Hello,

We build and sell industrial robots through about a dozen regional dealers. They keep losing orders from small workshops that want a long-reaching arm for handling and welding and can't pay for a premium one. We'd like you to design a six-axis articulated arm on its own pedestal, about 100 a year. It is a cheap product for its class, so cost matters at every step.

It must carry 10 kg at full speed, with the load's centre up to 80 mm ahead of the tool flange and 50 mm to one side, and reach 1,865 mm from the base axis to the wrist centre. We need at least 90°/s on the three main axes and 160°/s on the wrist's, and 0.2 mm repeatability. The base should turn through 300°, the forearm roll 160° each way, the wrist bend 100° each way and the flange turn 300° each way.

The tool face is ISO 9409-1-50-4-M6. Our cabinet has six drives for 200 V servo motors up to 2 kW, with absolute encoders and 24 V brakes. Its cables end in EN 175301-801 plugs, sizes 16B and 6B.

The arm must not drop when power fails. The three main axes need hard stops that catch it, loaded, at full speed. It works indoors among grinding dust, spatter and oil mist, but isn't hosed down.

Dealers also show it on hired floors that can't be drilled. There it must stand safely at rest, fully stretched and loaded, on no more than 1.2 m square, with a light dummy tool. Buyers will anchor it. Keep the whole under 400 kg and any single lift under 220 kg. Fitters must be able to change any motor on site with hand tools.

We have machining, sheet-metal, welding, painting and assembly shops. We buy from foundries, forges, gear cutters, hardeners, moulders, extruders, printing bureaus and the usual drive and cable suppliers.

Regards,
Purchasing and product planning

## Design

## What the load asks of each axis

The worst static case is the arm stretched level with 10 kg. With estimated masses, the shoulder holds (40 × 0.35 + 20 × 0.9 + 12 × 1.35 + 4 × 1.7 + 10 × 1.87) × 9.81 ≈ 725 N m. A kilogram at the elbow costs 0.88 × 9.81 = 8.6 N m there, so everything beyond the shoulder should be light.

At the wrist the load's centre is √(204² + 50²) = 210 mm from the bend axis: 98.1 × 0.21 = 21 N m, plus about 1 for the wrist itself.

| Axis | Motor, total ratio | Weight asks, N m | Rated / peak, N m | Speed |
|---|---|---|---|---|
| Waist | 1.5 kW, 118.7 | 0 | 450 / 1,200 | 150°/s |
| Shoulder | 2 kW, 161 | about 725 | 800 / 2,400 | 110°/s |
| Elbow | 750 W, 121 | about 190 | 230 / 690 | 148°/s |
| Roll | 200 W, 80 | about 22 | 35 / 74 | 225°/s |
| Bend | 200 W, 100 | about 22 | 28 / 57 | 180°/s |
| Flange | 100 W, 50 | 5 | 11 / 33 | 360°/s |

Speeds are 3,000 rpm divided by the ratio. Cycloidal reducers on the first three axes and strain-wave units on the wrist keep lost motion small.

## Reach and layout

The shoulder stands 200 ahead of the waist. The upper arm is 880, and the wrist centre lies 780 along and 90 above the elbow: 200 + 880 + √(780² + 90²) = 1,865 mm. The last three axes meet in one point.

| Choice | Taken | Alternative | Why it loses |
|---|---|---|---|
| Elbow drive | Motor and reducer at the elbow | At the shoulder, with a parallel link | Saves (3.4 + 9.3) × 0.88 × 9.81 = 110 N m, but adds a lever, a rod and four bearings, and keeps elbow travel under 180°; this has 220° |
| Waist drive | Motor beside the axis, hollow reducer | Motor on the axis, leads outside | 340° round a 288 drum sweeps 854 mm of loose cable |
| Leads across the roll | Flat cables wound as a clock spring | Leads twisting inside the forearm | ±180° in a 347 tube is ±519° a metre |
| Pedestal | Folded and welded 8 mm plate | Iron casting, 12 mm wall | Its wall is a third heavier, and it needs a large pattern and core |

## Standing on a floor that can't be drilled

A 1,080 square, 12 thick steel plate weighs 110 kg. With the load on, the whole resists tipping with 345 × 9.81 × 0.54 = 1,830 N m. The stretched arm asks about 960. A shoulder stop at peak torque brings about 2,650, so a loose plate is for an arm at rest only. A rule won't keep a dealer from running it there, so the cabinet needs a key-locked show setting that holds speed and torque too low to tip it; both limits have to be worked out. Ten holes take M16 anchors for work.

## The waist carries the arm and lets the cables through

The hollow reducer's own bearings carry the robot: 2,450 N m allowed and 4,900 in a stop, against 960 at rest and 2,650 at the shoulder's peak torque. That peak is over the 2,450 for everyday moves, so the cabinet must limit the shoulder's torque in work; the limit is still to be worked out. A full-speed hit on the shoulder's buffers can bring more, and is still to be worked out. A 25-tooth pinion drives an 83-tooth gear, module 2, at 108 mm centres. This puts the motor beside the 48 bore through which six leads rise. They fill 29% of it, and twist over 820 mm between clamps: ±170° is ±207° a metre.

## Links

The turret and shoulder bracket are ductile iron, because they take the stops' blows and add nothing to the shoulder's torque. The upper arm is a cored aluminium box, 176 × 76 with 7 mm walls. If the full 2,400 N m acted in mid-beam, beside a window, stress would be 2,400,000 / 141,000 = 17 MPa, so stiffness sets its size.

The forearm tube is 99.5 outside and 75 inside. A ball bearing, 104 ahead of the roll reducer's crossed roller, shares the forearm's moment: about (12 × 0.40 + 4 × 0.75 + 10 × 0.91) × 9.81 / 0.104 = 1,600 N.

In the wrist, the bend motor lies across the housing and drives its reducer by a toothed belt. This leaves the wrist body free for the flange motor.

## Catching the arm at full speed

- **Waist:** a 24 pin under the turret meets a tooth on the fixed ring at ±171°. Peak torque gives 1,200 / 0.168 = 7.1 kN; on a 60 lever that is about 325 MPa, just under S355's yield. A full-speed hit bends the soft pin, by an estimated 41°. It hangs in view, and one screw releases it. A drive that still pushes takes 7.1 × 60 = 430 of the pin's 775 N m and bends it past the 60° that it bears, so a stouter pin has to be worked out, with its tooth.
- **Shoulder:** polyurethane buffers of 330 J meet an estimated 310 J, 3° past each end. A drive still at its peak adds 2,400 × 0.022 / 0.186 = 284 J at the forward one and more at the rear, so both must be sized anew, with their lug, anvil and post, and yield softly enough to keep a hit within the waist bearings' 4,900 N m.
- **Elbow:** buffers of 228 J meet an estimated 182 J, also 3° past. They are 60 wide: at 50 they would take 190 J, only 4% over, which is too close for estimated masses. These leave 25%.

Every motor has a spring-applied brake.

## Materials and processes at 100 a year

Sand patterns and laser cutting suit this volume; die-casting and moulding tools would not pay.

| Pieces | Material | Process and what it asks |
|---|---|---|
| Floor plate, pedestal | S235 | Laser, fold, weld; top machined after welding |
| Waist ring, turret, shoulder bracket | Ductile iron | Sand cast, machined; 1.5° draft and 3 mm stock on the turret and bracket |
| Upper arm and its cover, elbow housing, cable case, wrist housing | A356 | Sand cast, machined; coring needs openings |
| Gear cover, wrist body | 6061-T6 | Milled from plate or block |
| Forearm tube, spindle, trunnion, motor mount and adapter, wrist nose, dummy drum | 6061-T6 | Turned |
| Cable tube, tool flange | C45 | Turned |
| Bolt-face rings | C45 | Laser-cut |
| Centre gear, pinion | 16MnCr5 | Hobbed, case-hardened, bore ground |
| Waist tooth; its pin | 42CrMo4; S355 | Milled; turned |
| Flat covers | 5052 | Laser-cut |
| Clock-spring cups, anchor, hub | PA12 | Laser-sintered; curved cable slots need no tool |
| Cable liner; dividers | Acetal | Turned; laser-cut |

Motors, reducers, bearings, seals, buffers, belt and connectors are bought.

## Cables beyond the turret

The leads for motors 3 to 6 run outside the arm in a 25 mm conduit with an 11 mm encoder cable beside it, under a cover on the upper arm, to plugs on the elbow. Flat cables cross the roll axis; their spring allows 240° one way and 205° the other. A second spring crosses the bend axis and allows 190° each way.

## Assembly and service

The pedestal comes first, then waist ring, reducer, turret, gears and shoulder. The elbow is built on the bench and bolted to the arm. The roll axis's clock spring is wound and tried on its spindle before it goes in. Wrist, harness and covers follow.

For transport, a plugged hole in the deck gives access to each of the eight screws that hold the arm to the pedestal. Three eyebolts lift it. With the elbow's rear cap off, motor 4 comes out with its mount and wave generator attached. Each motor takes its brake out with it, so the shoulder and elbow need locks that hold the arm meanwhile, sized for 725 and 190 N m.

## Check against the brief

The model that follows has none of the changes asked for above. The waist's, shoulder's and wrist's stops, the show setting, the shoulder's torque limit and the arm's locks all hold up its release.

| Target | Verdict |
|---|---|
| 10 kg, 80 ahead, 50 aside | Not yet shown: stretched, at steady speed and on estimated masses, the shoulder uses about 91% of its rated torque and the elbow about 83%. Masses from the model and the torque of fast cycles are to be worked out, then tested |
| Reach 1,865 mm | Met |
| 90 and 160°/s | Met: slowest are 110 and 180 |
| Repeatability 0.2 mm | To be tested |
| Travel 300°, ±160°, ±100°, ±300° | Met: 340°, ±180°, ±120°, ±360° |
| Tool face, cabinet plugs, drives to 2 kW | Met in size: four M6 on a 50 circle, 16B and 6B sockets, largest motor 2 kW. The plugs' pole layout and the drives' encoder protocol are to be asked of the buyer |
| No drop without power | Brakes on all six, but their torque is still to be checked against 725 / 161 = 4.5 N m at the shoulder and 190 / 121 = 1.6 at the elbow; holding to be tested. The wrist bend's brake holds only through its belt, whose strength has to be worked out |
| Hard stops at full speed | Not met at waist and shoulder: the shoulder buffers' margin is only 6%, and leaves out a drive that still pushes, as does the waist pin's. The new stops and the elbow's are to be tested |
| Dust, spatter, oil mist | Seals and gaskets fitted; to be tested. The open conduit and encoder cable need a spatter-proof jacket, not yet specified |
| Loose at rest, within 1.2 m square | Met: 1,830 against 960 N m, on 1,080 |
| Under 400 kg; lifts under 220 kg | Met by estimate: 337 kg, about half of it the arm |
| Light dummy tool | Met: hollow drum, about 2 kg |
| Motors changed on site | Not met at shoulder and elbow until the arm has its locks; all six are to be tried; motor 6 is slowest, as its leads pass the trunnion |
| 100 a year | Processes chosen for it |
| Low cost | Not costed; the parts list must be priced before release |

Weak spots remain. The wrist axes have no hard stops, so a lost count could tear the roll axis's clock spring, or drive the wrist's nose into its housing at a bend of about 131°; roll needs stops that act within its spring's 205°, and bend needs stops that act before that blow. The bend axis's cables are potted in their holders and are changed with them. Bent far forward, the arm can reach the floor before its stop, so the cell needs its own limits.

design.py (build123d, millimetres) builds the pieces and their assembly, and ends with product, the parts list, where each made piece names the folder of its shop programs. Its other words: bodies: what moves as one, the first standing still; joins: how the copies of a body hold; joints: a tree, each at 0 in the pose drawn; stops: copies that meet at the end of a range; couples: gears, screws, belts and cables; cables: drawn only; order: each copy with the way it comes from, and how far; show: about six seconds of the product at work; yearly: how many are made in a year; spec: the ratings, loads, sizes and flows of such a product; drives: what moves each axis; tools: tool points with their payload. Part 1 of 6:

FILE: design.py
"""The base is drawn with z up. Each link has X forward, Y up and Z along its pitch axis, toward the motors."""

import functools
import math
from typing import NamedTuple

from build123d import *


# ---------------------------------------------------------------- axes and pose
SHOULDER_OUT, SHOULDER_UP = 200, 860
UPPER_LENGTH, ELBOW_RISE, FORE_LENGTH = 880, 90, 780
UPPER_SLOPE, ELBOW_BEND, WRIST_BEND = 47, 66.5, 13
PLATE_TURN, PEDESTAL_TURN = 41, 12
WAIST_SWING, SHOULDER_SWING, ELBOW_SWING, OVERRUN = 170, (-70, 140), (-70, 150), 3  # from the pedestal's front, from upright, from stretched, and on to a buffer

# ---------------------------------------------------------------- shop standards
DRAFT, STOCK = 1.5, 3  # of the castings
PLAY, SLIDE = 0.04, 0.03  # off the diameter of a spigot, and on that of a bearing's seat, in which its outer ring floats
EDGE, CAST_EDGE = 0.5, 1  # the chamfer on an open edge of a plate, and of a casting
DIAMOND_LAND, DIAMOND_FLANK = 0.2, 35  # a diamond pin's two lands, as a share of its head's diameter, and its flanks' angle
DIAMOND_STEP, DIAMOND_GRIP = 2, 0.03  # its shank's hole is so much smaller than its head's, and the shank so tight in it
PITCH = {3: 0.5, 4: 0.7, 5: 0.8, 6: 1, 8: 1.25, 10: 1.5, 12: 1.75}
CORE = {3: 2.5, 4: 3.3, 5: 4.2, 6: 5, 8: 6.8, 10: 8.5, 12: 10.2}
CLEAR = {3: 3.4, 4: 4.5, 5: 5.5, 6: 6.6, 8: 9, 10: 11, 12: 13.5}
SINK = {4: 8, 5: 10, 6: 11, 8: 15, 10: 18, 12: 20}
CAP_HEAD = {3: (5.5, 2.5), 4: (7, 3), 5: (8.5, 4), 6: (10, 5), 8: (13, 6), 10: (16, 8), 12: (18, 10)}  # ISO 4762: head, key
BUTTON_HEAD = {3: (5.7, 1.65, 2), 4: (7.6, 2.2, 2.5), 5: (9.5, 2.75, 3), 6: (10.5, 3.3, 4)}  # ISO 7380: head, height, key
KEY = {8: (3, 1.2, 1.4), 14: (5, 2, 2.3), 19: (6, 2.5, 2.8), 22: (6, 2.5, 2.8)}  # DIN 6885: width, proud of the shaft, hub's depth
CORD, GROOVE_DEEP, GROOVE_WIDE = 2, 1.6, 2.8  # O-rings
GASKET_T, GASKET_GAP = 1.5, 1  # closed-cell foam, free and squeezed
ZERO_PIN, MARK_W, MARK_DEEP = 6, 4, 1.5  # each axis is zeroed by a gauge pin through both links, or by a blade across two notches

# ---------------------------------------------------------------- floor plate and pedestal
FLOOR_SIDE, FLOOR_T, ANCHOR_INSET = 1080, 12, 50
ANCHOR_D, ANCHOR_R, ANCHOR_SPREAD = 18, 170, 20  # a pair of M16 anchors goes under the pedestal behind each ear
LOCK_WASHER = (13, 18, 1.5)  # under the foot screws
PEDESTAL_H = 530
FOOT_T, FOOT_FLAT, FOOT_HOLE = 12, 220, 380
EAR_OUT, EAR_HALF, FOOT_BOLT_OUT, FOOT_BOLT_HALF = 272, 46, 240, 36
SHELL_LOW, SHELL_HIGH, SHELL_T, SHELL_BEND = 216, 135, 8, 10  # axis to flat, below and above
TOP_T, TOP_FLAT, TOP_CORNER, TOP_EDGE, TOP_HOLE, TOP_PLATE = 19, 136, 16, 4, 160, 20
PANEL_Z, PANEL_W, PANEL_H, PANEL_T = 222, 160, 250, 5  # connector plate
WINDOW_W, WINDOW_H, WINDOW_ROUND = 120, 212, 12
# Heavy-duty rectangular connectors to EN 175301-801, sizes 16B and 6B: place on the plate, flange length, screws' spacing, cut-out's length
POWER_SOCKET, SIGNAL_SOCKET = (-33, 113, 103, 82), (22, 80, 70, 48)
SOCKET_W, SOCKET_HOLES, SOCKET_CUT, SOCKET_FLANGE, SOCKET_H, SOCKET_BACK = 43.4, 32, 35, 4, 28, -11
BOARD_Y, BOARD_W, BOARD_H, BOARD_T, BOARD_INSET, STANDOFF_L = 76, 90, 54, 1.6, 4.5, 10
BOARD_PLUGS, CELL_Y, CELL_PEG = [(14, -19), (29, -19)], 10, (23.25, 6)  # the pegs of a Keystone 2460 AA holder

# ---------------------------------------------------------------- axis 1
RING_D, RING_H, RING_STEP = 270, 77, (262, 6)
RING_FLOOR, RING_SEAT, RING_BORE, RING_BOLTS, RING_PILOT, RING_RECESS = 22, 58, 251, 233, 176, 2
GUIDE_D, GUIDE_BORE, GUIDE_H, GUIDE_PILOT, GUIDE_FLANGE, GUIDE_FLANGE_T, GUIDE_DOWN = 60, 54, 150, 64, 88, 5, 16  # cable tube
LINER_BORE, LINER_LIP, LINER_GRIP = 48, 2.5, 20
STRAP_W, STRAP_T, STRAP_FOOT, STRAP_LEG, STRAP_CLIP, STRAP_Y = 30, 2, 36, 34, 26, -88  # cable brackets
BUNDLE_D = 31  # the six leads through the waist
TURRET_GAP, TURRET_H, TURRET_R, DECK_R, DECK_T, SKIRT_EDGE, TAIL_BLEND = 2, 78, 144, 147, 15, 2, (12, 28)
TAIL_OUT, TAIL_HALF, NOSE_OUT, NOSE_NEAR, NOSE_FAR, CHIN_FOOT, RIB_T = 172, 92, 256, -22, 117, 154, 11
SKIRT_R, HUB_R, HUB_FOOT, HUB_LOW, HUB_FLOOR, HUB_BORE = 135.5, 104, 100, 13, 40, 110
WEB_COUNT, WEB_SPAN, WEB_T, WEB_LOW, WEB_EDGE, WEB_ROOT = 4, 67.5, 14, 17, 4, 3  # between hub and skirt, from the stop pin's boss round to the anvil
ACCESS_THREAD, ACCESS_ANGLE, ACCESS_PLUG_L = 20, 315, 10  # over the ring's screws
DOG_FLAT, DOG_LOW, DOG_H, DOG_SCREWS, STOP_PLAY = 123, 4, 44, (80, 20), 0.2  # the waist's stop, on a flat on the ring's far side
DOG_TENON, DOG_EARS, DOG_GUSSET, DOG_TOOTH = (24, 8), (100, 8), (58, 23), (20, 61)  # width, and height from the flat
STOP_PIN_R, STOP_PIN_D, STOP_PIN_L, STOP_BOSS_D, STOP_BOSS_LOW = 168, 24, 137, 52, 8  # the turret's pin that meets it
STOP_COLLAR, STOP_SLEEVE, SLEEVE_STRETCH = (28, 3), (32, 40), 0.6  # diameter and length
CHAMBER_D, LOBE_D, LOBE_FLOOR, LOBE_WALL = 180, 58, 47, 7  # gear room
MODULE, GEAR_TEETH, PINION_TEETH, BACKLASH = 2, 83, 25, 0.12
GEAR_BORE, GEAR_RECESS = 74, (100, 6)
GEAR_W, GEAR_Z, PINION_W, PINION_L, PINION_HUB = 18, 675, 22, 39, 38
MOTOR_1_ANGLE = 78
LID_T, LID_PILOT, LID_BOSS_D, LID_BOSS_H, PAD_SIDE, PAD_H = 10, 4, 136, 18, 136, 27  # gear cover
POST_AT, POST_W, POST_T, POST_H, POST_LIP, POST_CAP, POST_RIB, POST_RELIEF = (0, -120), 70, 25, 66, 20, 10, 18, 3
BUFFER_AT, BUFFER_TILT, BUFFER_D, BUFFER_H, BUFFER_FOOT, BUFFER_STUD = (10, 73.4), 27.5, 54, 47, 6, 16  # on the post, square to the arm's flank
EYE_X, EYE_Y = 147, 65

# ---------------------------------------------------------------- axis 2
BRACKET_R, BRACKET_NEAR, BRACKET_FAR, BRACKET_PARTING, BRACKET_BACK, BRACKET_TOE = 139, -10, 92, 33, -93, 54
BRACKET_WEB, BRACKET_DISH, BRACKET_PAD, BRACKET_RECESS, BRACKET_DRAIN = (15, 33), 180, 184, 250, 80  # gear room and motor 2's recess
LUG_X, LUG_W, LUG_TOP, LUG_FAR, LUG_EYE_Z = 35, 44, 155, 56, 18
ARM_FACE, ARM_T, ARM_WALL, ARM_EDGE = -165, 76, 7, 8
ARM_SHOULDER_R, ARM_HALF, ARM_ELBOW_R, ARM_WAIST, ARM_BLEND = 128, 88, 96, (225, 680), 400
FLANK_XS, FLANK_T = (115, 220), 18  # the wall is thicker where it lands on the buffer
FRONT_STOP_R, FRONT_STOP_ANGLE, FRONT_STOP_RISE = 186, -40, 31  # the forward buffer's face: from axis 2, from the arm's length, and over its inner face
FRONT_LUG, FRONT_WEB, ANVIL_R = (64, 42, 60), (24, 60), 25  # that buffer's lug, the web under it, and the anvil on the turret's nose
ELBOW_STOP_R, ELBOW_STOP_ANGLE, ELBOW_STOP_RISE, ELBOW_RIB = 143, 27, 18, (14, 37)  # the elbow's two buffers likewise, and the rib under their lug
ELBOW_BUFFER, ELBOW_BUFFER_FOOT, ELBOW_BUFFER_EDGE, ELBOW_BUFFER_HOLES = (60, 30, 40), 3, 2, 26
SHOULDER_ZERO, ELBOW_ZERO = (146, 22), 130  # the gauge pins: up and forward of axis 2, and under axis 3
HUB_POCKET = 6  # for a grease nipple under each cap
ARM_WINDOWS, ARM_WINDOW_W = ((205, 345), (400, 490), (545, 715)), 64
SHOULDER_RECESS, SHOULDER_RECESS_DEEP, SHOULDER_RING_T, SHOULDER_BORE = 174, 18, 8, 64
SHOULDER_CAP_R, SHOULDER_CAP_T, NOTCH_OUT, NOTCH_R = 64, 6, 71, 30
ELBOW_RECESS, ELBOW_RECESS_DEEP, ELBOW_RING_T, ELBOW_BORE = 142, 16, 6, 50
ELBOW_CAP, ELBOW_CAP_T = (104, 60), 5
COVER_WALL, COVER_SEAT, COVER_BOSS = 4, 9, 18
# The cover from the shoulder's notch to the elbow's: a point of its rim, and the point of its flat top above it
COVER_RIM = [(134, 0, 176, 0), (128, 26, 177, 8), (110, 48, 179, 15), (94, 68, 182, 21), (100, 89, 187, 26), (130, 95, 196, 31), (175, 87, 215, 34), (235, 81, 255, 34),
             (340, 80, 345, 34), (450, 80, 450, 34), (560, 80, 555, 34), (660, 80, 640, 34), (730, 84, 678, 34), (775, 88, 696, 31), (799, 83, 704, 26),
             (801, 66, 709, 21), (784, 48, 712, 15), (764, 26, 714, 8), (756, 0, 715, 0)]
COVER_CROWN = [(-5, -0.025), (4, 0.02), (11, 0.14), (17, 0.36), (21, 0.66), (23, 1)]  # height, share of the way from rim to top
HOODS = [(127, 250), (760, 640)]  # mouth and tail, along the arm
HOOD_ROWS = [(0, 56, 46), (0.3, 53, 42), (0.65, 45, 32), (1, 32, 17)]  # share of the length, half width, height
CONDUIT_D, TRUNK_D, TIE = 25, 11, (4.8, 1.2)  # the encoder cable is tied to the conduit every 200; the ties on its free loops are left off
CLIP_XS, CLIP_Y, CLIP_T, CLIP_TAB, POST_CLIP_Z = (185, 735), 10, 1.2, 11, 47

# ---------------------------------------------------------------- axes 3 and 4
ELBOW_NEAR, ELBOW_FAR, ELBOW_R, ELBOW_PAD_R, ELBOW_WALL, ELBOW_LEAN = -66, 60, 110, 62, 9, 2
DOME_WALLS = (12, 13, 14, 14)  # from the drum's parting to the pad through which it is fed
BARREL_BACK, BARREL_R, BARREL_FRONT_R, BARREL_FRONT, BARREL_BLEND, FLANGE_T = -100, 51, 58, 118, 10, 18
DISH_D, DISH_FLOOR, TUNNEL_D, TUNNEL_WALL, VENT_D, VENT_R = 140, -44, 48, 8, 30, 80  # reducer 3's gear room, and the dry room round it
ZERO_RIB_W, ZERO_RIB_L = 18, 50
STRIKER_RS, STRIKER_T, STRIKER_REACH, STRIKER_ROOM = (96, 176), 50, 85, 9  # the two blocks that meet the elbow's buffers, and a chamfer mill's room beside them
BAY_D, BULKHEAD, BULKHEAD_BORE, ROLL_SEAT, ROLL_BORE = 82, 12, 58, 36, 94  # the bulkhead's bore passes the wave generator
MOUNT_D, MOUNT_T, MOUNT_SPIGOT, MOUNT_BORE, MOUNT_BOLTS = 81, 8, 10, 36, 73  # motor 4's mount
ROLL_GREASE_X, ROLL_NIPPLE_SEAT, ROLL_DRAIN_ANGLE, ROLL_DRAIN_SLANT, ROLL_DRAIN_L = 26, 51, 50, 30, 24
ROLL_DRAIN_SINK = (10, 7)  # the spot face on which that drain is drilled
DUCT, DUCT_W, DUCT_WALL = [(-22, 121), (-22, 130), (20, 153), (62, 164), (62, 142), (32, 142), (4, 126)], 24, 7  # motor 4's leads
HUMP_BACK, HUMP_TOP, HUMP_HALF, HUMP_WALL = 25, 212, 45, 8
HATCH_AT, HATCH, HATCH_LID, HATCH_T = (65, 170), (44, 54), (64, 70), 5
FITTING_AT, FITTING_THREAD, FITTING_TILT = (0, -10), 32, 27  # the socket on the lid, for the conduit's angle plug
GLAND_Y, TRUNK_SOCKET, LEAD_GLAND, GLAND_WAYS = 180, (20, -25), (25, 19), (3, -5)  # in the hump's back wall: thread, and place across; motor 3's leads in their gland
EARTH_PAD, ELBOW_EARTH_AT = -30, (0, 20)  # the thick wall behind the upper striker, with the earth screw
JUNCTION_AT, JUNCTION, JUNCTION_EAR, JUNCTION_TAIL = (12, 93), (32, 28, 14), (10, 4), (22, 18, 8)  # the clock spring's sockets, on the housing's front face
FLAT_PLUG_XS, FLAT_PLUG_T, FLAT_PLUG_L, FLAT_PLUG_IN = (8, -4), 9, 27, 10
MOTOR_CAP_D, MOTOR_CAP_L, MOTOR_CAP_WALL, MOTOR_CAP_FLANGE = 87, 40, 3, 4
CASE_L, CASE_CORNERS, CASE_ROUND = 74, [(0, 133), (57, 131), (74, 0), (50, -73), (0, -75)], 14
CASE_ROOM_R, CASE_ROOM_DEEP, CASE_LOFT, CASE_WALL = 59, 31, (74, 121), 8  # cable room
SPINDLE_D, SPINDLE_BORE, SPINDLE_WEB, SPINDLE_FLANGE, SPINDLE_FLANGE_T, SPINDLE_SHOULDER = 66, 50, 8, 124, 8, 106
# Axis 4's clock spring: two flat cables, wound side by side, each in a room of its own. Radii are of their middles
ROLL_FLAT, ROLL_WIDTHS, ROLL_FLOAT, ROLL_TURNS, ROLL_RADII, ROLL_BEND = 3, (19, 14), 0.5, 3.5, (35, 58.5), 11
CUP_WALL, CUP_SUNK, CUP_HORN, CUP_EARS, SIGHT_SLOT = 2, 10, 78, (27, 66), (20, 6)
DIVIDER_T, DIVIDER_SLIT, DIVIDER_GROOVE_D, DIVIDER_GROOVE_W = 1, 0.6, 64, 1.5
SPINDLE_WINDOW, WINDOW_LEDGE, ANCHOR_SEAT, ANCHOR_FOOT = (22, 41), 2, 26, 22.5  # the ledges on which the anchor lies, and its inner face
ROLL_GRIP, PINCH = 7, 0.6  # the inner bend begins so far beside the spindle's middle; the ribs that grip the cables
TUBE_D, TUBE_JOURNAL, TUBE_JOURNAL_L, TUBE_BORE, TUBE_SEAT, TUBE_BOLTS, TUBE_PILOT = 99.5, 100, 38, 75, 76, 88, 5
TUBE_FLANGE_T, TUBE_FLANGE_BOLTS, TUBE_HEADROOM, TUBE_SHOULDER = 6, 114, 6.5, 104  # inside the cable case

# ---------------------------------------------------------------- axes 5 and 6
FORK_R, FORK_GAP, WRIST_HALF, SIDE_T, WRIST_COLLAR = 46, 50, 82, 3, (106, 7)
SLOT_END, WRIST_BACK, WRIST_H, WRIST_CREST, BELT_BACK, WRIST_FAR_BACK = -103, -283, 55, (-231, 59), -214, 54
GUSSET_ROWS = [(BELT_BACK, 54.5, 82), (-250, 50, 76), (-290, 43, 68), (-385, 28, 55.5)]  # along, half height, far side
GUSSET_CLEAR = 103
BAY_BACK, BAY_FRONT, BAY_HALF, BAY_HOLE, BAY_MOUTH = -268, -109, 46.5, 60, 84  # motor bay
BLOCK_XS, BLOCK_HALF, BLOCK_H, LEDGE_BACK, LEDGE_IN, LEDGE_T = (-208, -185), 44, 20, -226, 33, 14  # wrist connector and its ledges
BELT_FLOOR, BELT_CENTRES, BELT_W, BELT_T = 58, 150, 9, 2.2  # HTD 400-5M-9
PULLEY_TEETH, PULLEY_D, PULLEY_L, PULLEY_HUB_D, PULLEY_HUB_L, PULLEY_Z = 20, 30.7, 17.5, 36, 6.5, 63.5
TOOTH_DEEP, TOOTH_BOTTOM, TOOTH_FLARE, TOOTH_TIP = 2.2, 1.65, 6, 0.45  # the HTD 5M groove of ISO 13050: depth, radius, flanks, tips' radius
DRIVEN_BOSS_D, DRIVEN_BOSS_L, DRIVEN_FLANGE_T = 25, 6, 1.2
MOTOR_PLATE, MOTOR_PLATE_T, SPACER_T, TENSION = (100, 70), 5, 8, 3
TRUNNION_SHOULDER, TRUNNION_PILOT, TRUNNION_BORE, TRUNNION_BOLTS, CHANNEL_W, CHANNEL_DEEP = 64, 38, 24, 48, 18, 20
# Axis 5's clock spring: two flat cables, 2 x 14, wound on each other. Radii are of the face between them
BEND_FLAT, BEND_TURNS, BEND_RADII, BEND_BEND, BEND_FLOOR, BEND_NOSE = 2, 2.5, (17.5, 32.5), 8, 5, 60
HUB_D, HUB_HOLE, HUB_SPIGOT, BEND_GRIP = 30, 18, 8, 6
WRIST_ZERO = (-62, 22)
PIVOT_PLATE_XS, PIVOT_PLATE_W, PIVOT_PLATE_T = (-84, 12), 72, 4  # let into the near cheek, for the cover's two foremost screws
BEND_EARS, BEND_EAR_T = (-47, 13), 3
WRIST_EARTH_X, COVER_EARTH_AT, COVER_STUD_L = -217, (-240, -20), 9  # earth screw, and a flush stud under the cover's paint
SHEET_T = 2
BODY_BACK, BODY_FRONT, BODY_H, BODY_W, BODY_ROUND, BODY_BORE = -84, 60, 84, 96, 14, 60
NOSE_D, NOSE_L, ADAPTER_T, ADAPTER_SPIGOT = 84, 20, 12, 3
TWIST_GREASE_Z, TWIST_GREASE_D = 5.5, 3  # the ways from the adapter's nipple and to its drain plug
FLANGE_D, FLANGE_L, FLANGE_RECESS, FLANGE_RECESS_DEEP, FLANGE_BOLTS, FLANGE_FACE = 63, 18, 31.5, 11, 50, 124  # ISO 9409-1-50-4-M6, with 7 free over the screws
NECK_D, NECK_L, COLLAR_L = 70, 26, 14
DRUM_D, DRUM_L, DRUM_OUT = 152, 160, 217
DRUM_RIM, DRUM_EYE, DRUM_STEP, DRUM_SEAM = 138, 45, 1, (14, 18)
DRUM_WALL, DRUM_LID_D, DRUM_LID_T = 6, 144, 3


# ---------------------------------------------------------------- bought units, in catalogue sizes
class Servo(NamedTuple):
    """The flange's face is z = 0, the shaft points down, the plugs stand on +y."""
    side: float
    spigot: tuple  # diameter, length
    circle: float
    screw: int
    flange_t: float
    length: float
    cap: tuple  # the encoder's diameter and length
    shaft: tuple  # diameter, length
    leads: tuple  # the diameters of its power lead and its encoder lead
    grams: int
    label: str


class Cycloid(NamedTuple):
    """The flange's seat is z = 0, the output looks up. Each pair is a diameter and a height."""
    spigot: tuple
    flange: tuple
    neck: tuple
    output: tuple
    bore: float
    race: float  # width of a main bearing
    ratio: float
    grams: int
    label: str


class Wave(NamedTuple):
    """A strain-wave unit with its crossed roller. Its seat is z = 0, the output looks up."""
    steps: list  # the case: diameter, from, to
    output: tuple  # diameter, face
    shaft: tuple  # the wave generator's shaft or bore, and its end
    ratio: int
    grams: int
    label: str


MOTOR_1 = Servo(130, (110, 6), 145, 8, 12, 160, (116, 54), (22, 55), (12, 6), 8300, "AC servo motor 200 V 1.5 kW 3000 rpm, 130 flange, with shaft seal, 24 V brake, thermal protector and 17-bit absolute encoder")
MOTOR_2 = Servo(130, (110, 6), 145, 8, 12, 185, (116, 54), (22, 55), (12, 6), 10400, "AC servo motor 200 V 2 kW 3000 rpm, 130 flange, with shaft seal, 24 V brake, thermal protector and 17-bit absolute encoder")
MOTOR_3 = Servo(80, (70, 3), 90, 6, 8, 108, (72, 34), (19, 35), (8, 5), 3400, "AC servo motor 200 V 750 W 3000 rpm, 80 flange, with shaft seal, 24 V brake, thermal protector and 17-bit absolute encoder")
MOTOR_45 = Servo(60, (50, 3), 70, 5, 7, 88, (54, 28), (14, 30), (6, 5), 1400, "AC servo motor 200 V 200 W 3000 rpm, 60 flange, with shaft seal, 24 V brake, thermal protector and 17-bit absolute encoder")
MOTOR_6 = Servo(40, (30, 2.5), 46, 4, 5, 86, (38, 26), (8, 25), (6, 5), 700, "AC servo motor 200 V 100 W 3000 rpm, 40 flange, with shaft seal, 24 V brake, thermal protector and 17-bit absolute encoder")
REDUCER_1 = Cycloid((199, 23), (250, 20), (199, 32), (182, 49), 75, 13, 36.75, 19500, "hollow cycloidal reducer, RV-100C class, 36.75:1, 980 N m, tilting moment 2,450 N m and 4,900 in a stop")
REDUCER_2 = Cycloid((208, 18), (256, 76), (256, 76), (182, 97), 42, 15, 161, 19500, "cycloidal reducer, RV-110E class, 161:1, 1078 N m")
REDUCER_3 = Cycloid((170, 16), (210, 20), (210, 20), (140, 49), 30, 8, 121, 9300, "cycloidal reducer, RV-40E class, 121:1, 412 N m")
REDUCER_4 = Wave([(66, -5, 0), (93, 0, 10), (70, 10, 37)], (58, 43), (14, -16), 80, 1100, "strain wave reducer, size 20, 80:1, 44 N m, with crossed roller bearing, output seal and Oldham hub")
REDUCER_5 = Wave([(84, -5, 0), (70, 0, 18)], (58, 22), (14, -20), 100, 850, "flat strain wave reducer, size 20, 100:1, 28 N m, 57 peak, with crossed roller bearing")
REDUCER_6 = Wave([(54, -3, 0), (84, 0, 12), (62, 12, 32)], (48, 37), (8, -2), 50, 680, "strain wave reducer, size 17, 50:1, 21 N m, with crossed roller bearing, output seal and Oldham hub")
GEAR_BEARING, TUBE_BEARING, WRIST_BEARING = (70, 90, 10), (100, 125, 13), (60, 78, 10)  # bore, outside, width
GUIDE_SEAL, TUBE_SEAL = (60, 75, 8), (100, 112, 8)
SLEEVE_FLANGE, SLEEVE_BORE = (100, 10), 63

# ---------------------------------------------------------------- sizes that follow, and frames
PEDESTAL_TOP = FLOOR_T + PEDESTAL_H
TURRET_Z = PEDESTAL_TOP + RING_H + TURRET_GAP
WAIST_MIDDLE = 90 + PEDESTAL_TURN
DECK_Z = TURRET_Z + TURRET_H
HUB_SEAT = PEDESTAL_TOP + RING_SEAT + REDUCER_1.output[1] - TURRET_Z
GEAR_CENTRES = MODULE * (GEAR_TEETH + PINION_TEETH) / 2
MOTOR_1_AT = (GEAR_CENTRES * math.cos(math.radians(MOTOR_1_ANGLE)), GEAR_CENTRES * math.sin(math.radians(MOTOR_1_ANGLE)))
SHELL_FOOT, SHELL_HEAD = FLOOR_T + FOOT_T, PEDESTAL_TOP - TOP_T
LEAN = math.atan((SHELL_LOW - SHELL_HIGH) / (SHELL_HEAD - SHELL_FOOT))
SHELL_ANGLE = math.acos(math.cos(LEAN) ** 2 / 2 + math.sin(LEAN) ** 2)
BRACKET_BASE = DECK_Z - SHOULDER_UP
CLIP_RISE, BUNDLE_RISE = (d / 2 + CLIP_T for d in (CONDUIT_D, BUNDLE_D))
TRUNK_OUT = CLIP_RISE + TRUNK_D / 2
ARM_MID = ARM_FACE + ARM_T / 2
SHOULDER_SEAT = BRACKET_NEAR - REDUCER_2.output[1] - ARM_MID
ELBOW_SEAT = ELBOW_NEAR - REDUCER_3.output[1] - ARM_MID
SPINDLE_START = ROLL_SEAT + REDUCER_4.output[1]
CUP_H = CUP_WALL + sum(ROLL_WIDTHS) + 2 * (ROLL_FLOAT + DIVIDER_T)
DIVIDER_LEVELS = (CUP_WALL - CUP_SUNK + ROLL_WIDTHS[0] + ROLL_FLOAT, CUP_H - CUP_SUNK - DIVIDER_T)  # these levels are from the case's joint face
ROLL_LEVELS = [z - (wide + ROLL_FLOAT) / 2 for z, wide in zip(DIVIDER_LEVELS, ROLL_WIDTHS)]
TUBE_START = BARREL_FRONT + CUP_H - CUP_SUNK + 1 + SPINDLE_FLANGE_T
TUBE_SHOULDER_L = TUBE_FLANGE_T + TUBE_HEADROOM
BEARING_LEVEL = TUBE_START - BARREL_FRONT + TUBE_SHOULDER_L
SPINDLE_L = TUBE_START - SPINDLE_START
TUBE_L = FORE_LENGTH + WRIST_BACK + TUBE_PILOT - TUBE_START
BODY_SEAT = BELT_FLOOR - REDUCER_5.output[1]
CHANNEL_FLOOR = CHANNEL_DEEP - WRIST_HALF
FLIP = Rot(180, 0, 0)

PEDESTAL = Rot(0, 0, PEDESTAL_TURN)
RING = PEDESTAL * Pos(0, 0, PEDESTAL_TOP)
TURRET = Pos(0, 0, TURRET_Z)
DECK = Pos(0, 0, DECK_Z)
SHOULDER = Plane((-SHOULDER_OUT, 0, SHOULDER_UP), x_dir=(-1, 0, 0), z_dir=(0, 1, 0)).location
UPPER = SHOULDER * Rot(0, 0, UPPER_SLOPE)
ELBOW = UPPER * Pos(UPPER_LENGTH, 0) * Rot(0, 0, -ELBOW_BEND)
ROLL = ELBOW * Pos(0, ELBOW_RISE) * Rot(0, 90, 0)
WRIST = ELBOW * Pos(FORE_LENGTH, ELBOW_RISE)
HAND = WRIST * Rot(0, 0, -WRIST_BEND)
TOOL = HAND * Rot(0, 90, 0)
PANEL_FACE = Plane(Rot(0, 0, 120) * Pos(0, (PANEL_Z - SHELL_FOOT) * math.tan(LEAN) - SHELL_LOW, PANEL_Z) * Rot(90 - math.degrees(LEAN), 0, 0))
ROLL_AXIS = Plane(Pos(0, ELBOW_RISE) * Rot(0, 90, 0))  # in the elbow housing
ALONG_X = Plane(Rot(0, 90, 0))
ALONG_Y = Plane(Rot(-90, 0, 0))


# ---------------------------------------------------------------- features that many pieces have
class Holes(NamedTuple):
    """Like holes at spots of a plane. Their mouths lie at a level over it, and look up (way 1) or down (-1)."""
    spots: list
    level: float
    way: int
    d: float
    depth: float
    kind: str = "drill"  # drill, spot face, ream, tap, blind ream or blind tap
    sink: tuple = (0, 0)  # counterbore: diameter, depth
    plane: Plane = Plane.XY
    pitch: float = 0

    def mouths(self, deep=0):
        """A location in each hole, with z looking out of it."""
        return [self.plane.location * Pos(x, y, self.level - self.way * deep) * Rot(90 - 90 * self.way, 0, 0) for x, y in self.spots]

    def turned_over(self):
        """The same through holes, from their other end."""
        return self._replace(level=self.level - self.way * self.depth, way=-self.way)


def clear(spots, level, way, m, depth, sunk=0, plane=Plane.XY):
    return Holes(spots, level, way, CLEAR[m], depth, "drill", (SINK[m], sunk) if sunk else (0, 0), plane)


def tapped(spots, level, way, m, depth, blind=True, plane=Plane.XY):
    return Holes(spots, level, way, m, depth, "blind tap" if blind else "tap", (0, 0), plane, PITCH[m])


def reamed(spots, level, way, d, depth, blind=True, plane=Plane.XY):
    return Holes(spots, level, way, d, depth, "blind ream" if blind else "ream", (0, 0), plane)


def core_drill(holes):
    """The stock drill that goes before the tap."""
    return CORE[holes.d] if holes.pitch == PITCH.get(holes.d) else holes.d - holes.pitch


def drill(*sets):
    """Cuts sets of holes into the piece being built. A blind thread's drill goes three pitches deeper."""
    for holes in sets:
        with Locations(*holes.mouths()):
            Hole(holes.d / 2, holes.depth)
            if holes.sink[0]:
                Hole(holes.sink[0] / 2, holes.sink[1])
            if holes.kind == "blind tap":
                Hole(core_drill(holes) / 2, holes.depth + 3 * holes.pitch)
            if holes.kind == "blind ream":
                Hole(holes.d / 2 - 0.1, holes.depth + 0.6)


def polar(r, *angles, at=(0, 0)):
    return [(at[0] + r * math.cos(math.radians(a)), at[1] + r * math.sin(math.radians(a))) for a in angles]


def circle_of(d, count, start=0, at=(0, 0)):
    return polar(d / 2, *(start + 360 * k / count for k in range(count)), at=at)


def corners(w, h, at=(0, 0)):
    return [(at[0] + x * w / 2, at[1] + y * h / 2) for x, y in ((1, 1), (-1, 1), (-1, -1), (1, -1))]


def pairs(*spots):
    """Each spot and its image across the x axis."""
    return [(x, side * y) for x, y in spots for side in (1, -1)]


def turned_by(spots, angle):
    return [tuple(Vector(x, y).rotate(Axis.Z, angle))[:2] for x, y in spots]


def chamfered(profile):
    """A half section's corners (diameter, z, chamfer if any) as points (radius, z)."""
    points, out = [Vector(p[0] / 2, p[1]) for p in profile], []
    for k, (corner, p) in enumerate(zip(profile, points)):
        near = (points[k - 1], points[(k + 1) % len(points)])
        out += [p + (q - p).normalized() * corner[2] for q in near] if len(corner) > 2 else [p]
    return [(p.X, p.Y) for p in out]


def half_section(profile, plane=Plane.XY):
    """The face that turns about the plane's z axis."""
    with BuildSketch(Plane(plane.location * Plane.XZ.location)) as section:
        Polygon(*chamfered(profile), align=None)
    return section.sketch


def turn(profile, plane=Plane.XY, mode=Mode.ADD):
    """Revolves a half section into the piece being built."""
    revolve(half_section(profile, plane), Axis(plane.origin, plane.z_dir), mode=mode)


class Bore(NamedTuple):
    """A round seat or recess: its mouth and floor are levels over a plane, lead is the chamfer at its mouth."""
    d: float
    mouth: float
    floor: float
    at: tuple = (0, 0)
    plane: Plane = Plane.XY
    lead: float = 0


def bore(*bores):
    """Cuts bores into the piece being built."""
    for d, mouth, floor, at, plane, lead in bores:
        rim = [(d + 2 * lead, mouth), (d, mouth + math.copysign(lead, floor - mouth))] if lead else [(d, mouth)]
        turn([(0, mouth), *rim, (d, floor), (0, floor)], Plane(plane.location * Pos(*at)), mode=Mode.SUBTRACT)


class Notch(NamedTuple):
    """A zero mark: a slot along a plane's x axis with round ends at two places, from the plane's level 0 down."""
    plane: Plane
    start: float
    end: float
    depth: float = MARK_DEEP


def notch(mark):
    """Cuts a zero mark into the piece being built."""
    with BuildSketch(mark.plane) as slot:
        with Locations(((mark.start + mark.end) / 2, 0)):
            SlotCenterToCenter(abs(mark.end - mark.start), MARK_W)
    extrude(slot.sketch, mark.depth, dir=-mark.plane.z_dir, mode=Mode.SUBTRACT)


def radial(angle):
    """The plane through the z axis that looks out at that angle; its y runs along z."""
    return Plane(Rot(0, 0, angle + 90) * Rot(90, 0, 0))


def keyway(d, z0, z1):
    """A hub's keyway, toward +x."""
    with Locations((0, 0, z0)):
        Box(d / 2 + KEY[d][2], KEY[d][0], z1 - z0, align=(Align.MIN, Align.CENTER, Align.MIN), mode=Mode.SUBTRACT)


def slab(side, z0, z1, parting=0, edge=0):
    """A cast block: its outline lies on the parting, and both halves lean in from there."""
    with BuildPart() as block:
        for rise in filter(None, (z1 - parting, z0 - parting)):
            half = extrude(side, abs(rise), taper=DRAFT, mode=Mode.PRIVATE)
            with Locations((0, 0, parting)):
                add(half if half.center().Z * rise > 0 else half.mirror(Plane.XY))
        if edge:
            ends = block.faces().sort_by(Axis.Z)
            fillet(ends[0].edges() + ends[-1].edges(), edge)
    return block.part


def face_off(level, way=1, plane=Plane.XY):
    """Takes a casting's stock off, down to a level over the plane."""
    split(bisect_by=plane.offset(level), keep=Keep.BOTTOM if way > 0 else Keep.TOP)


def bevel(rim, size, rooms):
    """What a chamfer takes off a face's rim, but for the rooms round walls that stand on that rim."""
    outer, inner = (offset(rim, by) for by in (2 * size, -size))
    with BuildPart() as ring:
        extrude(outer, -2 * size)
        extrude(inner, -2 * size, taper=-45, mode=Mode.SUBTRACT)
        for room in rooms:
            extrude(room, 3 * size, both=True, mode=Mode.SUBTRACT)
    return ring.part


def outline(points, radius=0):
    """A polygon; a point's third number, or else the radius, rounds its corner."""
    with BuildSketch() as sketch:
        Polygon(*(p[:2] for p in points), align=None)
        for p in points:
            if r := p[2] if len(p) > 2 else radius:
                fillet(sketch.vertices().sort_by_distance((*p[:2], 0))[0], r)
    return sketch.sketch


def disc(d):
    with BuildSketch() as sketch:
        Circle(d / 2)
    return sketch.sketch


def tangent(point, r, side):
    """Where a line from the point touches a circle about the origin."""
    return polar(r, math.degrees(math.atan2(point[1], point[0]) + side * math.acos(r / math.hypot(*point))))[0]


def involute_gear(teeth):
    """A spur gear's outline, with a tooth on +x."""
    pitch_r = MODULE * teeth / 2
    base, tip, root = pitch_r * math.cos(math.radians(20)), pitch_r + MODULE, pitch_r - 1.25 * MODULE
    roll = lambda r: math.sqrt(max(r / base, 1) ** 2 - 1) - math.acos(min(base / r, 1))
    half = lambda r: math.degrees((math.pi * MODULE / 2 - BACKLASH) / (2 * pitch_r) + roll(pitch_r) - roll(r))
    flank = [max(base, root + 0.3 * MODULE), pitch_r, tip]
    foot, step = half(flank[0]) + math.degrees(0.2 * MODULE / root), 360 / teeth
    up, down = ([polar(r, side * half(r))[0] for r in flank] for side in (-1, 1))
    with BuildLine() as tooth:
        ThreePointArc(*up)
        Line(up[2], down[2])
        ThreePointArc(*down)
        Polyline(down[0], *polar(root, foot, step - foot), *polar(flank[0], step - half(flank[0])))
    return Face(Wire([edge.rotate(Axis.Z, k * step) for k in range(teeth) for edge in tooth.edges()]))


def plate(sketch, thickness, *holes):
    """A flat piece on z = 0."""
    with BuildPart() as flat:
        extrude(sketch, thickness, dir=(0, 0, 1))
        drill(*holes)
    return flat.part


def turned(profile, *holes):
    """A round piece about z."""
    with BuildPart() as piece:
        turn(profile)
        drill(*holes)
    return piece.part


def bent_slot(start, r, width, tail, pinch=0):
    """A flat cable's grip: from the start it runs toward -x, bends by r toward +y, and runs on straight. pinch: two ribs stand so far into the bend."""
    (x, y), half = start, width / 2
    with BuildSketch() as slot:
        with Locations((x, y + r)):
            Circle(r + half)
            Circle(r - half, mode=Mode.SUBTRACT)
            Rectangle(2 * r, 2 * r, align=(Align.MAX, Align.MAX), mode=Mode.INTERSECT)
        with Locations((x - r, y + r + tail / 2)):
            Rectangle(width, tail)
        if pinch:
            with Locations(*polar(r + half, 186, 204, at=(x, y + r))):
                Circle(pinch, mode=Mode.SUBTRACT)
    return slot.sketch


def face_groove(d, level, way):
    """Cuts an O-ring's groove, from that diameter outward, into a face that looks up (way 1) or down (-1)."""
    floor = level - way * GROOVE_DEEP
    turn([(d, level), (d + 2 * GROOVE_WIDE, level), (d + 2 * GROOVE_WIDE, floor), (d, floor)], mode=Mode.SUBTRACT)


def motor_spots(motor, at=(0, 0)):
    return circle_of(motor.circle, 4, 45, at)


# ================================================================ floor plate and pedestal
EARS = (270, 30, 150)
FOOT_SPOTS = [spot for a in EARS for spot in turned_by(pairs((FOOT_BOLT_OUT, FOOT_BOLT_HALF)), a)]
RING_START, RING_PITCH = 270 - PEDESTAL_TURN, 360 / 14
DOG_ANGLE = RING_START - 8 * RING_PITCH  # the waist's stop, between two screws
CASE_1_SPOTS = circle_of(RING_BOLTS, 14, RING_START + RING_PITCH / 2)
RING_SPOTS, SHORT_SPOTS = ([CASE_1_SPOTS[j] for k in ks for j in (k, -1 - k)] for ks in ((0, 2, 4, 6), (1, 3, 5)))
RING_DOWEL = polar(RING_BOLTS / 2, RING_START)
ANCHOR_SPOTS = polar(ANCHOR_R, *(a + side * ANCHOR_SPREAD + PEDESTAL_TURN - PLATE_TURN for a in EARS for side in (1, -1)))
FLOOR_HOLES = [tapped(turned_by(FOOT_SPOTS, PEDESTAL_TURN - PLATE_TURN), FLOOR_T, 1, 12, FLOOR_T, blind=False), Holes(ANCHOR_SPOTS, FLOOR_T, 1, ANCHOR_D, FLOOR_T)]
CORNER_ANCHORS = [Bore(ANCHOR_D, FLOOR_T, 0, spot, lead=EDGE) for spot in corners(FLOOR_SIDE - 2 * ANCHOR_INSET, FLOOR_SIDE - 2 * ANCHOR_INSET)]
FOOT_HOLES = [clear(FOOT_SPOTS, FOOT_T, 1, 12, FOOT_T)]
TOP_HOLES = [tapped(RING_SPOTS, TOP_T, 1, 10, TOP_T, blind=False), reamed(RING_DOWEL, TOP_T, 1, 10 - DIAMOND_STEP, 11.5)]


def floor_outline():
    return outline(corners(FLOOR_SIDE, FLOOR_SIDE), 5)


def make_floor_plate():
    """Lying loose it holds the arm at full reach, 1,830 against 960 N m. For work at full speed the installer anchors it with M16 before the pedestal goes on:
    a stop at peak torque gives 2,650 N m, which is 3.5 kN on each inner anchor, 80 from its foot screw."""
    with BuildPart() as floor:
        extrude(floor_outline(), FLOOR_T, dir=(0, 0, 1))
        chamfer(floor.faces().sort_by(Axis.Z)[-1].edges(), EDGE)
        bore(*CORNER_ANCHORS)
        drill(*FLOOR_HOLES)
    return floor.part


def foot_outline():
    side = FOOT_FLAT * math.tan(math.radians(30))
    ear = [(FOOT_FLAT, -side), (EAR_OUT, -EAR_HALF), (EAR_OUT, EAR_HALF), (FOOT_FLAT, side)]
    return outline([p for a in sorted(EARS) for p in turned_by(ear, a)], 10)


def make_pedestal_foot():
    with BuildPart() as foot:
        extrude(foot_outline(), FOOT_T, dir=(0, 0, 1))
        chamfer(foot.faces().sort_by(Axis.Z)[-1].edges(), EDGE)
        bore(Bore(FOOT_HOLE, 0, FOOT_T))
        drill(*FOOT_HOLES)
    return foot.part


def top_pilot():
    return disc(RING_PILOT - PLAY)


def top_outline():
    return outline(circle_of(2 * TOP_FLAT / math.cos(math.radians(30)), 6), TOP_CORNER)


def make_pedestal_top():
    with BuildPart() as top:
        extrude(top_outline(), TOP_T, dir=(0, 0, 1))
        chamfer(top.faces().sort_by(Axis.Z)[-1].edges(), TOP_EDGE)
        extrude(top_pilot(), TOP_PLATE, dir=(0, 0, 1))
        bore(Bore(TOP_HOLE, 0, TOP_PLATE))
        drill(*TOP_HOLES)
    return top.part


# The shell's flats stand off a pyramid whose edges are the axes of its bends: axis to flat and height, below and above
SHELL_OUTER = SHELL_BEND + SHELL_T
SHELL_CORE = [(SHELL_LOW - (z - SHELL_FOOT) * math.tan(LEAN) - SHELL_OUTER / math.cos(LEAN), z)
              for z in (SHELL_FOOT - SHELL_BEND * math.sin(LEAN), SHELL_HEAD - SHELL_OUTER * math.sin(LEAN) / math.cos(SHELL_ANGLE / 2))]
FRONT_FLATS, BACK_FLATS = (150, 210, 270, 330, 390), (30, 90, 150)  # the first and last are halves
PANEL_SPOTS = [(x, y) for x in (-70, 70) for y in (-115, 0, 115)]
FRONT_HOLES, BACK_HOLES = ([tapped([p for p in PANEL_SPOTS if p[0] * side > 0], 0, 1, 5, SHELL_T, blind=False, plane=PANEL_FACE)] for side in (-1, 1))


def shell(flats, holes):
    """Part of the six-sided shell, folded from one plate."""
    spot = lambda a, across, k: Vector(SHELL_CORE[k][0], across * SHELL_CORE[k][0] * math.tan(math.radians(30)), SHELL_CORE[k][1]).rotate(Axis.Z, a)
    with BuildPart() as folded:
        for a in flats:
            normal = Vector(math.cos(LEAN), 0, math.sin(LEAN)).rotate(Axis.Z, a)
            left, right = 0 if a == flats[0] else -1, 0 if a == flats[-1] else 1
            rim = [spot(a, left, 0), spot(a, right, 0), spot(a, right, 1), spot(a, left, 1)]
            extrude(Face(Wire.make_polygon([p + normal * SHELL_BEND for p in rim])), SHELL_T, dir=normal)
            if right:
                low, high = rim[1:3]
                edge = [low + normal * SHELL_BEND, low + normal * SHELL_OUTER, high + normal * SHELL_OUTER, high + normal * SHELL_BEND]
                revolve(Face(Wire.make_polygon(edge)), Axis(low, high - low), math.degrees(SHELL_ANGLE))
        with BuildSketch(PANEL_FACE):
            RectangleRounded(WINDOW_W, WINDOW_H, WINDOW_ROUND)
        extrude(amount=SHELL_T + 1, both=True, mode=Mode.SUBTRACT)
        drill(*holes)
    return folded.part


def make_pedestal_front():
    return shell(FRONT_FLATS, FRONT_HOLES)


def make_pedestal_back():
    return shell(BACK_FLATS, BACK_HOLES)


BOARD_SPOTS = corners(BOARD_W - 2 * BOARD_INSET, BOARD_H - 2 * BOARD_INSET)
EARTH_AT, STRAP_SPOTS = (51, 22), [(-8, 24), (8, 24)]
PANEL_HOLES = [clear(PANEL_SPOTS, PANEL_T, 1, 5, PANEL_T),
               tapped([spot for y, _, apart, _ in (POWER_SOCKET, SIGNAL_SOCKET) for spot in corners(apart, SOCKET_HOLES, (0, y))], PANEL_T, 1, 4, PANEL_T, blind=False),
               reamed([(x, y + BOARD_Y) for x, y in BOARD_SPOTS], PANEL_T, 1, 4.2, PANEL_T, blind=False),
               tapped([EARTH_AT], PANEL_T, 1, 6, PANEL_T, blind=False),
               tapped([(-BUNDLE_RISE - y, STRAP_Y + x) for x, y in STRAP_SPOTS], PANEL_T, 1, 5, PANEL_T, blind=False)]
BOARD_HOLES = [Holes(BOARD_SPOTS, BOARD_T, 1, 3.2, BOARD_T), Holes([(-way * CELL_PEG[0], CELL_Y + way * CELL_PEG[1]) for way in (1, -1)], BOARD_T, 1, 2.65, BOARD_T)]


def make_connector_plate():
    with BuildPart() as panel:
        extrude(outline(corners(PANEL_W, PANEL_H), 8), PANEL_T, dir=(0, 0, 1))
        for y, *_, cut in (POWER_SOCKET, SIGNAL_SOCKET):
            extrude(outline(corners(cut, SOCKET_CUT, (0, y)), 2), PANEL_T, dir=(0, 0, 1), mode=Mode.SUBTRACT)
        drill(*PANEL_HOLES)
    return panel.part


def make_battery_board():
    return plate(outline(corners(BOARD_W, BOARD_H)), BOARD_T, *BOARD_HOLES)


# ================================================================ axis 1
OUTPUT_1_SPOTS, OUTPUT_1_DOWEL = circle_of(150, 9, MOTOR_1_ANGLE + 20), polar(75, MOTOR_1_ANGLE - 160)
GUIDE_SPOTS, GEAR_SPOTS = circle_of(76, 4, 45), circle_of(88, 6)
RING_PROFILE = [(GUIDE_PILOT, RING_RECESS, 1), (RING_PILOT, RING_RECESS), (RING_PILOT, 0, 0.3), (RING_STEP[0], 0, 0.5), RING_STEP, (RING_D, RING_STEP[1], 1), (RING_D, RING_H, 1),
                (RING_BORE, RING_H, 1), (RING_BORE, RING_SEAT), (REDUCER_1.spigot[0], RING_SEAT, 1), (REDUCER_1.spigot[0], RING_FLOOR), (GUIDE_PILOT, RING_FLOOR, 1)]
RING_DRAIN = radial(RING_START + 180 + RING_PITCH)  # on the far side, between two screws
RING_HOLES = [clear(RING_SPOTS, RING_SEAT, 1, 10, RING_SEAT), tapped(SHORT_SPOTS, RING_SEAT, 1, 10, 20), tapped(GUIDE_SPOTS, RING_FLOOR, 1, 5, 8.5),
              reamed(RING_DOWEL, 0, -1, 10, 10), Holes([(0, RING_FLOOR + 4)], RING_D / 2, 1, CORE[8], (RING_D - REDUCER_1.spigot[0]) / 2 + 1, plane=RING_DRAIN),
              tapped([(0, RING_FLOOR + 4)], RING_D / 2, 1, 8, 12, plane=RING_DRAIN)]
MARK_ANGLE = 90  # the turret's notch; the ring's is in line with it when the waist is at its middle
RING_MARK = Notch(Plane(Rot(0, 0, MARK_ANGLE + WAIST_MIDDLE - PEDESTAL_TURN) * Pos(0, 0, RING_H)), RING_D / 2 + MARK_W, RING_D / 2, 8)

DOG_SEAT = Plane(radial(DOG_ANGLE).location * Pos(0, DOG_LOW + DOG_H / 2, DOG_FLAT))
DOG_THREADS, DOG_SLOT_DEEP = tapped(corners(*DOG_SCREWS), 0, 1, 10, 18, plane=DOG_SEAT), DOG_TENON[1] + 0.5
GUIDE_GROOVE = (GUIDE_PILOT - 2 * GROOVE_DEEP, -8, -8 + GROOVE_WIDE)
GUIDE_PROFILE = [(GUIDE_BORE, -GUIDE_DOWN, 1), (GUIDE_PILOT - PLAY, -GUIDE_DOWN, 1), (GUIDE_PILOT - PLAY, 0), (GUIDE_FLANGE, 0, 0.5), (GUIDE_FLANGE, GUIDE_FLANGE_T, 0.5),
                 (GUIDE_D, GUIDE_FLANGE_T), (GUIDE_D, GUIDE_H, 1), (GUIDE_BORE, GUIDE_H, 0.5)]
GUIDE_HOLES = [clear(GUIDE_SPOTS, GUIDE_FLANGE_T, 1, 5, GUIDE_FLANGE_T)]
LINER_LOW = -GUIDE_H - GUIDE_DOWN - 6
LINER_PROFILE = [(LINER_BORE, LINER_LOW, 1.5), (GUIDE_BORE - 0.4, LINER_LOW, 0.5), (GUIDE_BORE - 0.4, -LINER_GRIP - 2), (GUIDE_BORE + 0.1, -LINER_GRIP), (GUIDE_BORE + 0.1, 0), (GUIDE_D, 0),
                 (GUIDE_D, LINER_LIP, 0.5), (LINER_BORE + 5, LINER_LIP), (LINER_BORE + 1.4, 0), (LINER_BORE, -5)]


def dog_pocket(width, radius):
    """The flat for the waist's stop, or the slot for its tenon; both run out at the ring's foot."""
    return DOG_SEAT * outline(corners(width, DOG_H + 20, (0, -5)), radius)


def dog_flat():
    return dog_pocket(DOG_EARS[0] + 30, 8.5)


def dog_slot():
    return dog_pocket(DOG_TENON[0], 4.5)


def make_waist_ring():
    """Eight of reducer 1's screws pass through it into the pedestal; six hold the reducer to it when the arm is lifted off."""
    with BuildPart() as ring:
        turn(RING_PROFILE)
        extrude(dog_flat(), RING_D / 2 - DOG_FLAT + 1, dir=DOG_SEAT.z_dir, mode=Mode.SUBTRACT)
        extrude(dog_slot(), DOG_SLOT_DEEP, dir=-DOG_SEAT.z_dir, mode=Mode.SUBTRACT)
        drill(*RING_HOLES, DOG_THREADS)
        notch(RING_MARK)
    return ring.part


def make_tube_liner():
    """The leads slide on it, and leave over its flared lip."""
    return turned(LINER_PROFILE)


DOG_HOLES = [clear(DOG_THREADS.spots, DOG_EARS[1], 1, 10, DOG_EARS[1])]


def dog_outline():
    """Ears, gussets and tooth, from above."""
    (ears, ear_h), (gusset, gusset_h), (tooth, tooth_h) = DOG_EARS, DOG_GUSSET, DOG_TOOTH
    half = [(ears / 2, -DOG_TENON[1], 1), (ears / 2, ear_h, 1), (gusset / 2, ear_h, 8.5), (tooth / 2, gusset_h, 8.5), (tooth / 2, tooth_h, 3)]
    return Plane.XZ * outline(half + [(-x, z, r) for x, z, r in half[::-1]])


def dog_tenon():
    return outline(corners(DOG_TENON[0] - STOP_PLAY, DOG_H + 4), 1)


def make_waist_stop():
    """Its tenon takes the shear. While the pin bends, 32 kN at the most, the tooth has 370 MPa of its 750 and each screw 8 kN."""
    with BuildPart() as dog:
        extrude(dog_outline(), DOG_H / 2, both=True)
        with BuildSketch():
            Rectangle(2 * DOG_EARS[0], 2 * DOG_H)
            add(dog_tenon(), mode=Mode.SUBTRACT)
        extrude(amount=DOG_TENON[1], dir=(0, 0, -1), mode=Mode.SUBTRACT)
        drill(*DOG_HOLES)
    return dog.part


STOP_PIN_ANGLE, STOP_SHANK = DOG_ANGLE + PEDESTAL_TURN + 180 - WAIST_MIDDLE, STOP_PIN_D - STOP_PLAY
STOP_PIN_AT, SLEEVE_Z = polar(STOP_PIN_R, STOP_PIN_ANGLE)[0], STOP_COLLAR[1] - STOP_PIN_L
STOP_PIN_PROFILE = [(0, -STOP_PIN_L), (STOP_COLLAR[0], -STOP_PIN_L, 0.5), (STOP_COLLAR[0], SLEEVE_Z, 0.3), (STOP_SHANK, SLEEVE_Z), (STOP_SHANK, 0, 1), (0, 0)]
STOP_PIN_HOLES = [tapped([(0, 0)], 0, 1, 8, 17)]


def make_waist_stop_pin():
    """The drive's peak, 7 kN, leaves it elastic. The stretched arm at full speed, 550 J with the rotor, bends it by 41 degrees at 775 N m, and it holds to 60.
    It hangs in the open: after such a hit one screw in the deck drops it, and it is changed with its sleeve."""
    return turned(STOP_PIN_PROFILE, *STOP_PIN_HOLES)


def make_cable_tube():
    d, z0, z1 = GUIDE_GROOVE
    with BuildPart() as tube:
        turn(GUIDE_PROFILE)
        turn([(d, z0), (GUIDE_PILOT, z0), (GUIDE_PILOT, z1), (d, z1)], mode=Mode.SUBTRACT)
        drill(*GUIDE_HOLES)
    return tube.part


STRAP_HOLES = [clear(STRAP_SPOTS, -STRAP_T, -1, 5, STRAP_T), Holes([(0, STRAP_CLIP)], 0, -1, CLEAR[5], STRAP_T, plane=ALONG_Y)]


def make_cable_bracket():
    """One on the connector plate and one on the gear cover clamp the harness, 820 apart along it."""
    with BuildPart() as bracket:
        side = [(0, 0, 2 * STRAP_T), (STRAP_FOOT, 0), (STRAP_FOOT, -STRAP_T), (STRAP_T, -STRAP_T, STRAP_T), (STRAP_T, -STRAP_LEG), (0, -STRAP_LEG)]
        extrude(Plane.YZ * outline(side), STRAP_W / 2, both=True)
        drill(*STRAP_HOLES)
    return bracket.part


LID_SPOTS = polar(97, 145, 190, 235, 280, 325, 10)
PAD_SPOTS = [(MOTOR_1_AT[0] + x, MOTOR_1_AT[1]) for x in (-42, 42)]
POST_SPOTS = [(-24, 0), (2, 0)]
BRACKET_SPOTS, BRACKET_DOWELS = [(x, z) for x in (-40, -9, 22) for z in (8, 77)], [(-70, 42), (30, 42)]  # forward of axis 2, across
on_deck = lambda spots: [(-SHOULDER_OUT - x, z) for x, z in spots]
TURRET_HOLES = [clear(OUTPUT_1_SPOTS, HUB_FLOOR, 1, 12, HUB_FLOOR - HUB_SEAT),
                clear(on_deck(BRACKET_SPOTS), TURRET_H - DECK_T, -1, 12, DECK_T, sunk=2),
                clear([(POST_AT[0] + x, POST_AT[1]) for x, _ in POST_SPOTS], TURRET_H - DECK_T, -1, 10, DECK_T, sunk=2),
                reamed(OUTPUT_1_DOWEL, HUB_SEAT, -1, 10 - DIAMOND_STEP, HUB_FLOOR - HUB_SEAT, blind=False),
                tapped(LID_SPOTS + PAD_SPOTS, TURRET_H, 1, 6, 12),
                tapped(pairs((EYE_X, EYE_Y)), TURRET_H, 1, 12, DECK_T, blind=False),
                reamed(on_deck(BRACKET_DOWELS), TURRET_H, 1, 10, 10),
                clear([STOP_PIN_AT], TURRET_H, 1, 8, DECK_T),
                Holes(polar(RING_BOLTS / 2, ACCESS_ANGLE), TURRET_H, 1, ACCESS_THREAD, DECK_T, "tap", pitch=1.5)]  # turning the waist brings it over each of the ring's screws
TURRET_BORES = {"hub face": Bore(2 * HUB_FOOT + 4, HUB_LOW - STOCK, HUB_LOW), "reducer seat": Bore(REDUCER_1.output[0], HUB_LOW, HUB_SEAT, lead=1),
                "hub bore": Bore(HUB_BORE, HUB_FLOOR, HUB_SEAT), "gear room": Bore(CHAMBER_D, TURRET_H, HUB_FLOOR, lead=1),
                "pinion pocket": Bore(LOBE_D, TURRET_H, LOBE_FLOOR, MOTOR_1_AT), "pin socket": Bore(STOP_PIN_D, STOP_BOSS_LOW, TURRET_H - DECK_T, STOP_PIN_AT, lead=1.5)}
TURRET_MARK = Notch(Plane(Rot(0, 0, MARK_ANGLE) * FLIP), TURRET_R + MARK_W, TURRET_R - 2, 8)
DECK_UNDER, TURRET_PARTING = TURRET_H - DECK_T, TURRET_H + STOCK
ANVIL_FACE = Plane(TURRET.inverse() * SHOULDER * Rot(0, 0, 90 - SHOULDER_SWING[1] - OVERRUN + FRONT_STOP_ANGLE) * Pos(FRONT_STOP_R, 0, ARM_FACE + ARM_T + FRONT_STOP_RISE) * ALONG_Y.location)


def deck_outline():
    """The deck's rim, tail and nose, which stand out from the drum."""
    with BuildSketch() as deck:
        Circle(DECK_R)
        add(outline([(0, -TAIL_HALF - 30, 0), (TAIL_OUT, -TAIL_HALF), (TAIL_OUT, TAIL_HALF), (0, TAIL_HALF + 30, 0)], 25))
        add(outline([(0, NOSE_NEAR, 0), (0, NOSE_FAR, 0), (-NOSE_OUT, NOSE_FAR), (-NOSE_OUT, NOSE_NEAR)], 6))
    return deck.sketch


def turret_anvil():
    """It fills the corner between drum and nose, and takes the whole face of the shoulder's forward buffer."""
    near, far, low = ANVIL_FACE.origin.Y - ANVIL_R, NOSE_NEAR + RIB_T / 2, ANVIL_FACE.origin.Z - ANVIL_R
    lean = (TURRET_PARTING - low) * math.tan(math.radians(DRAFT))
    with BuildPart() as anvil:
        extrude(Plane.YZ.offset(-HUB_R) * outline([(near - lean, TURRET_PARTING), (near, low, ANVIL_R), (far, low), (far, TURRET_PARTING)]), NOSE_OUT - HUB_R, dir=(-1, 0, 0))
        face_off(0, 1, ANVIL_FACE)
    return anvil.part
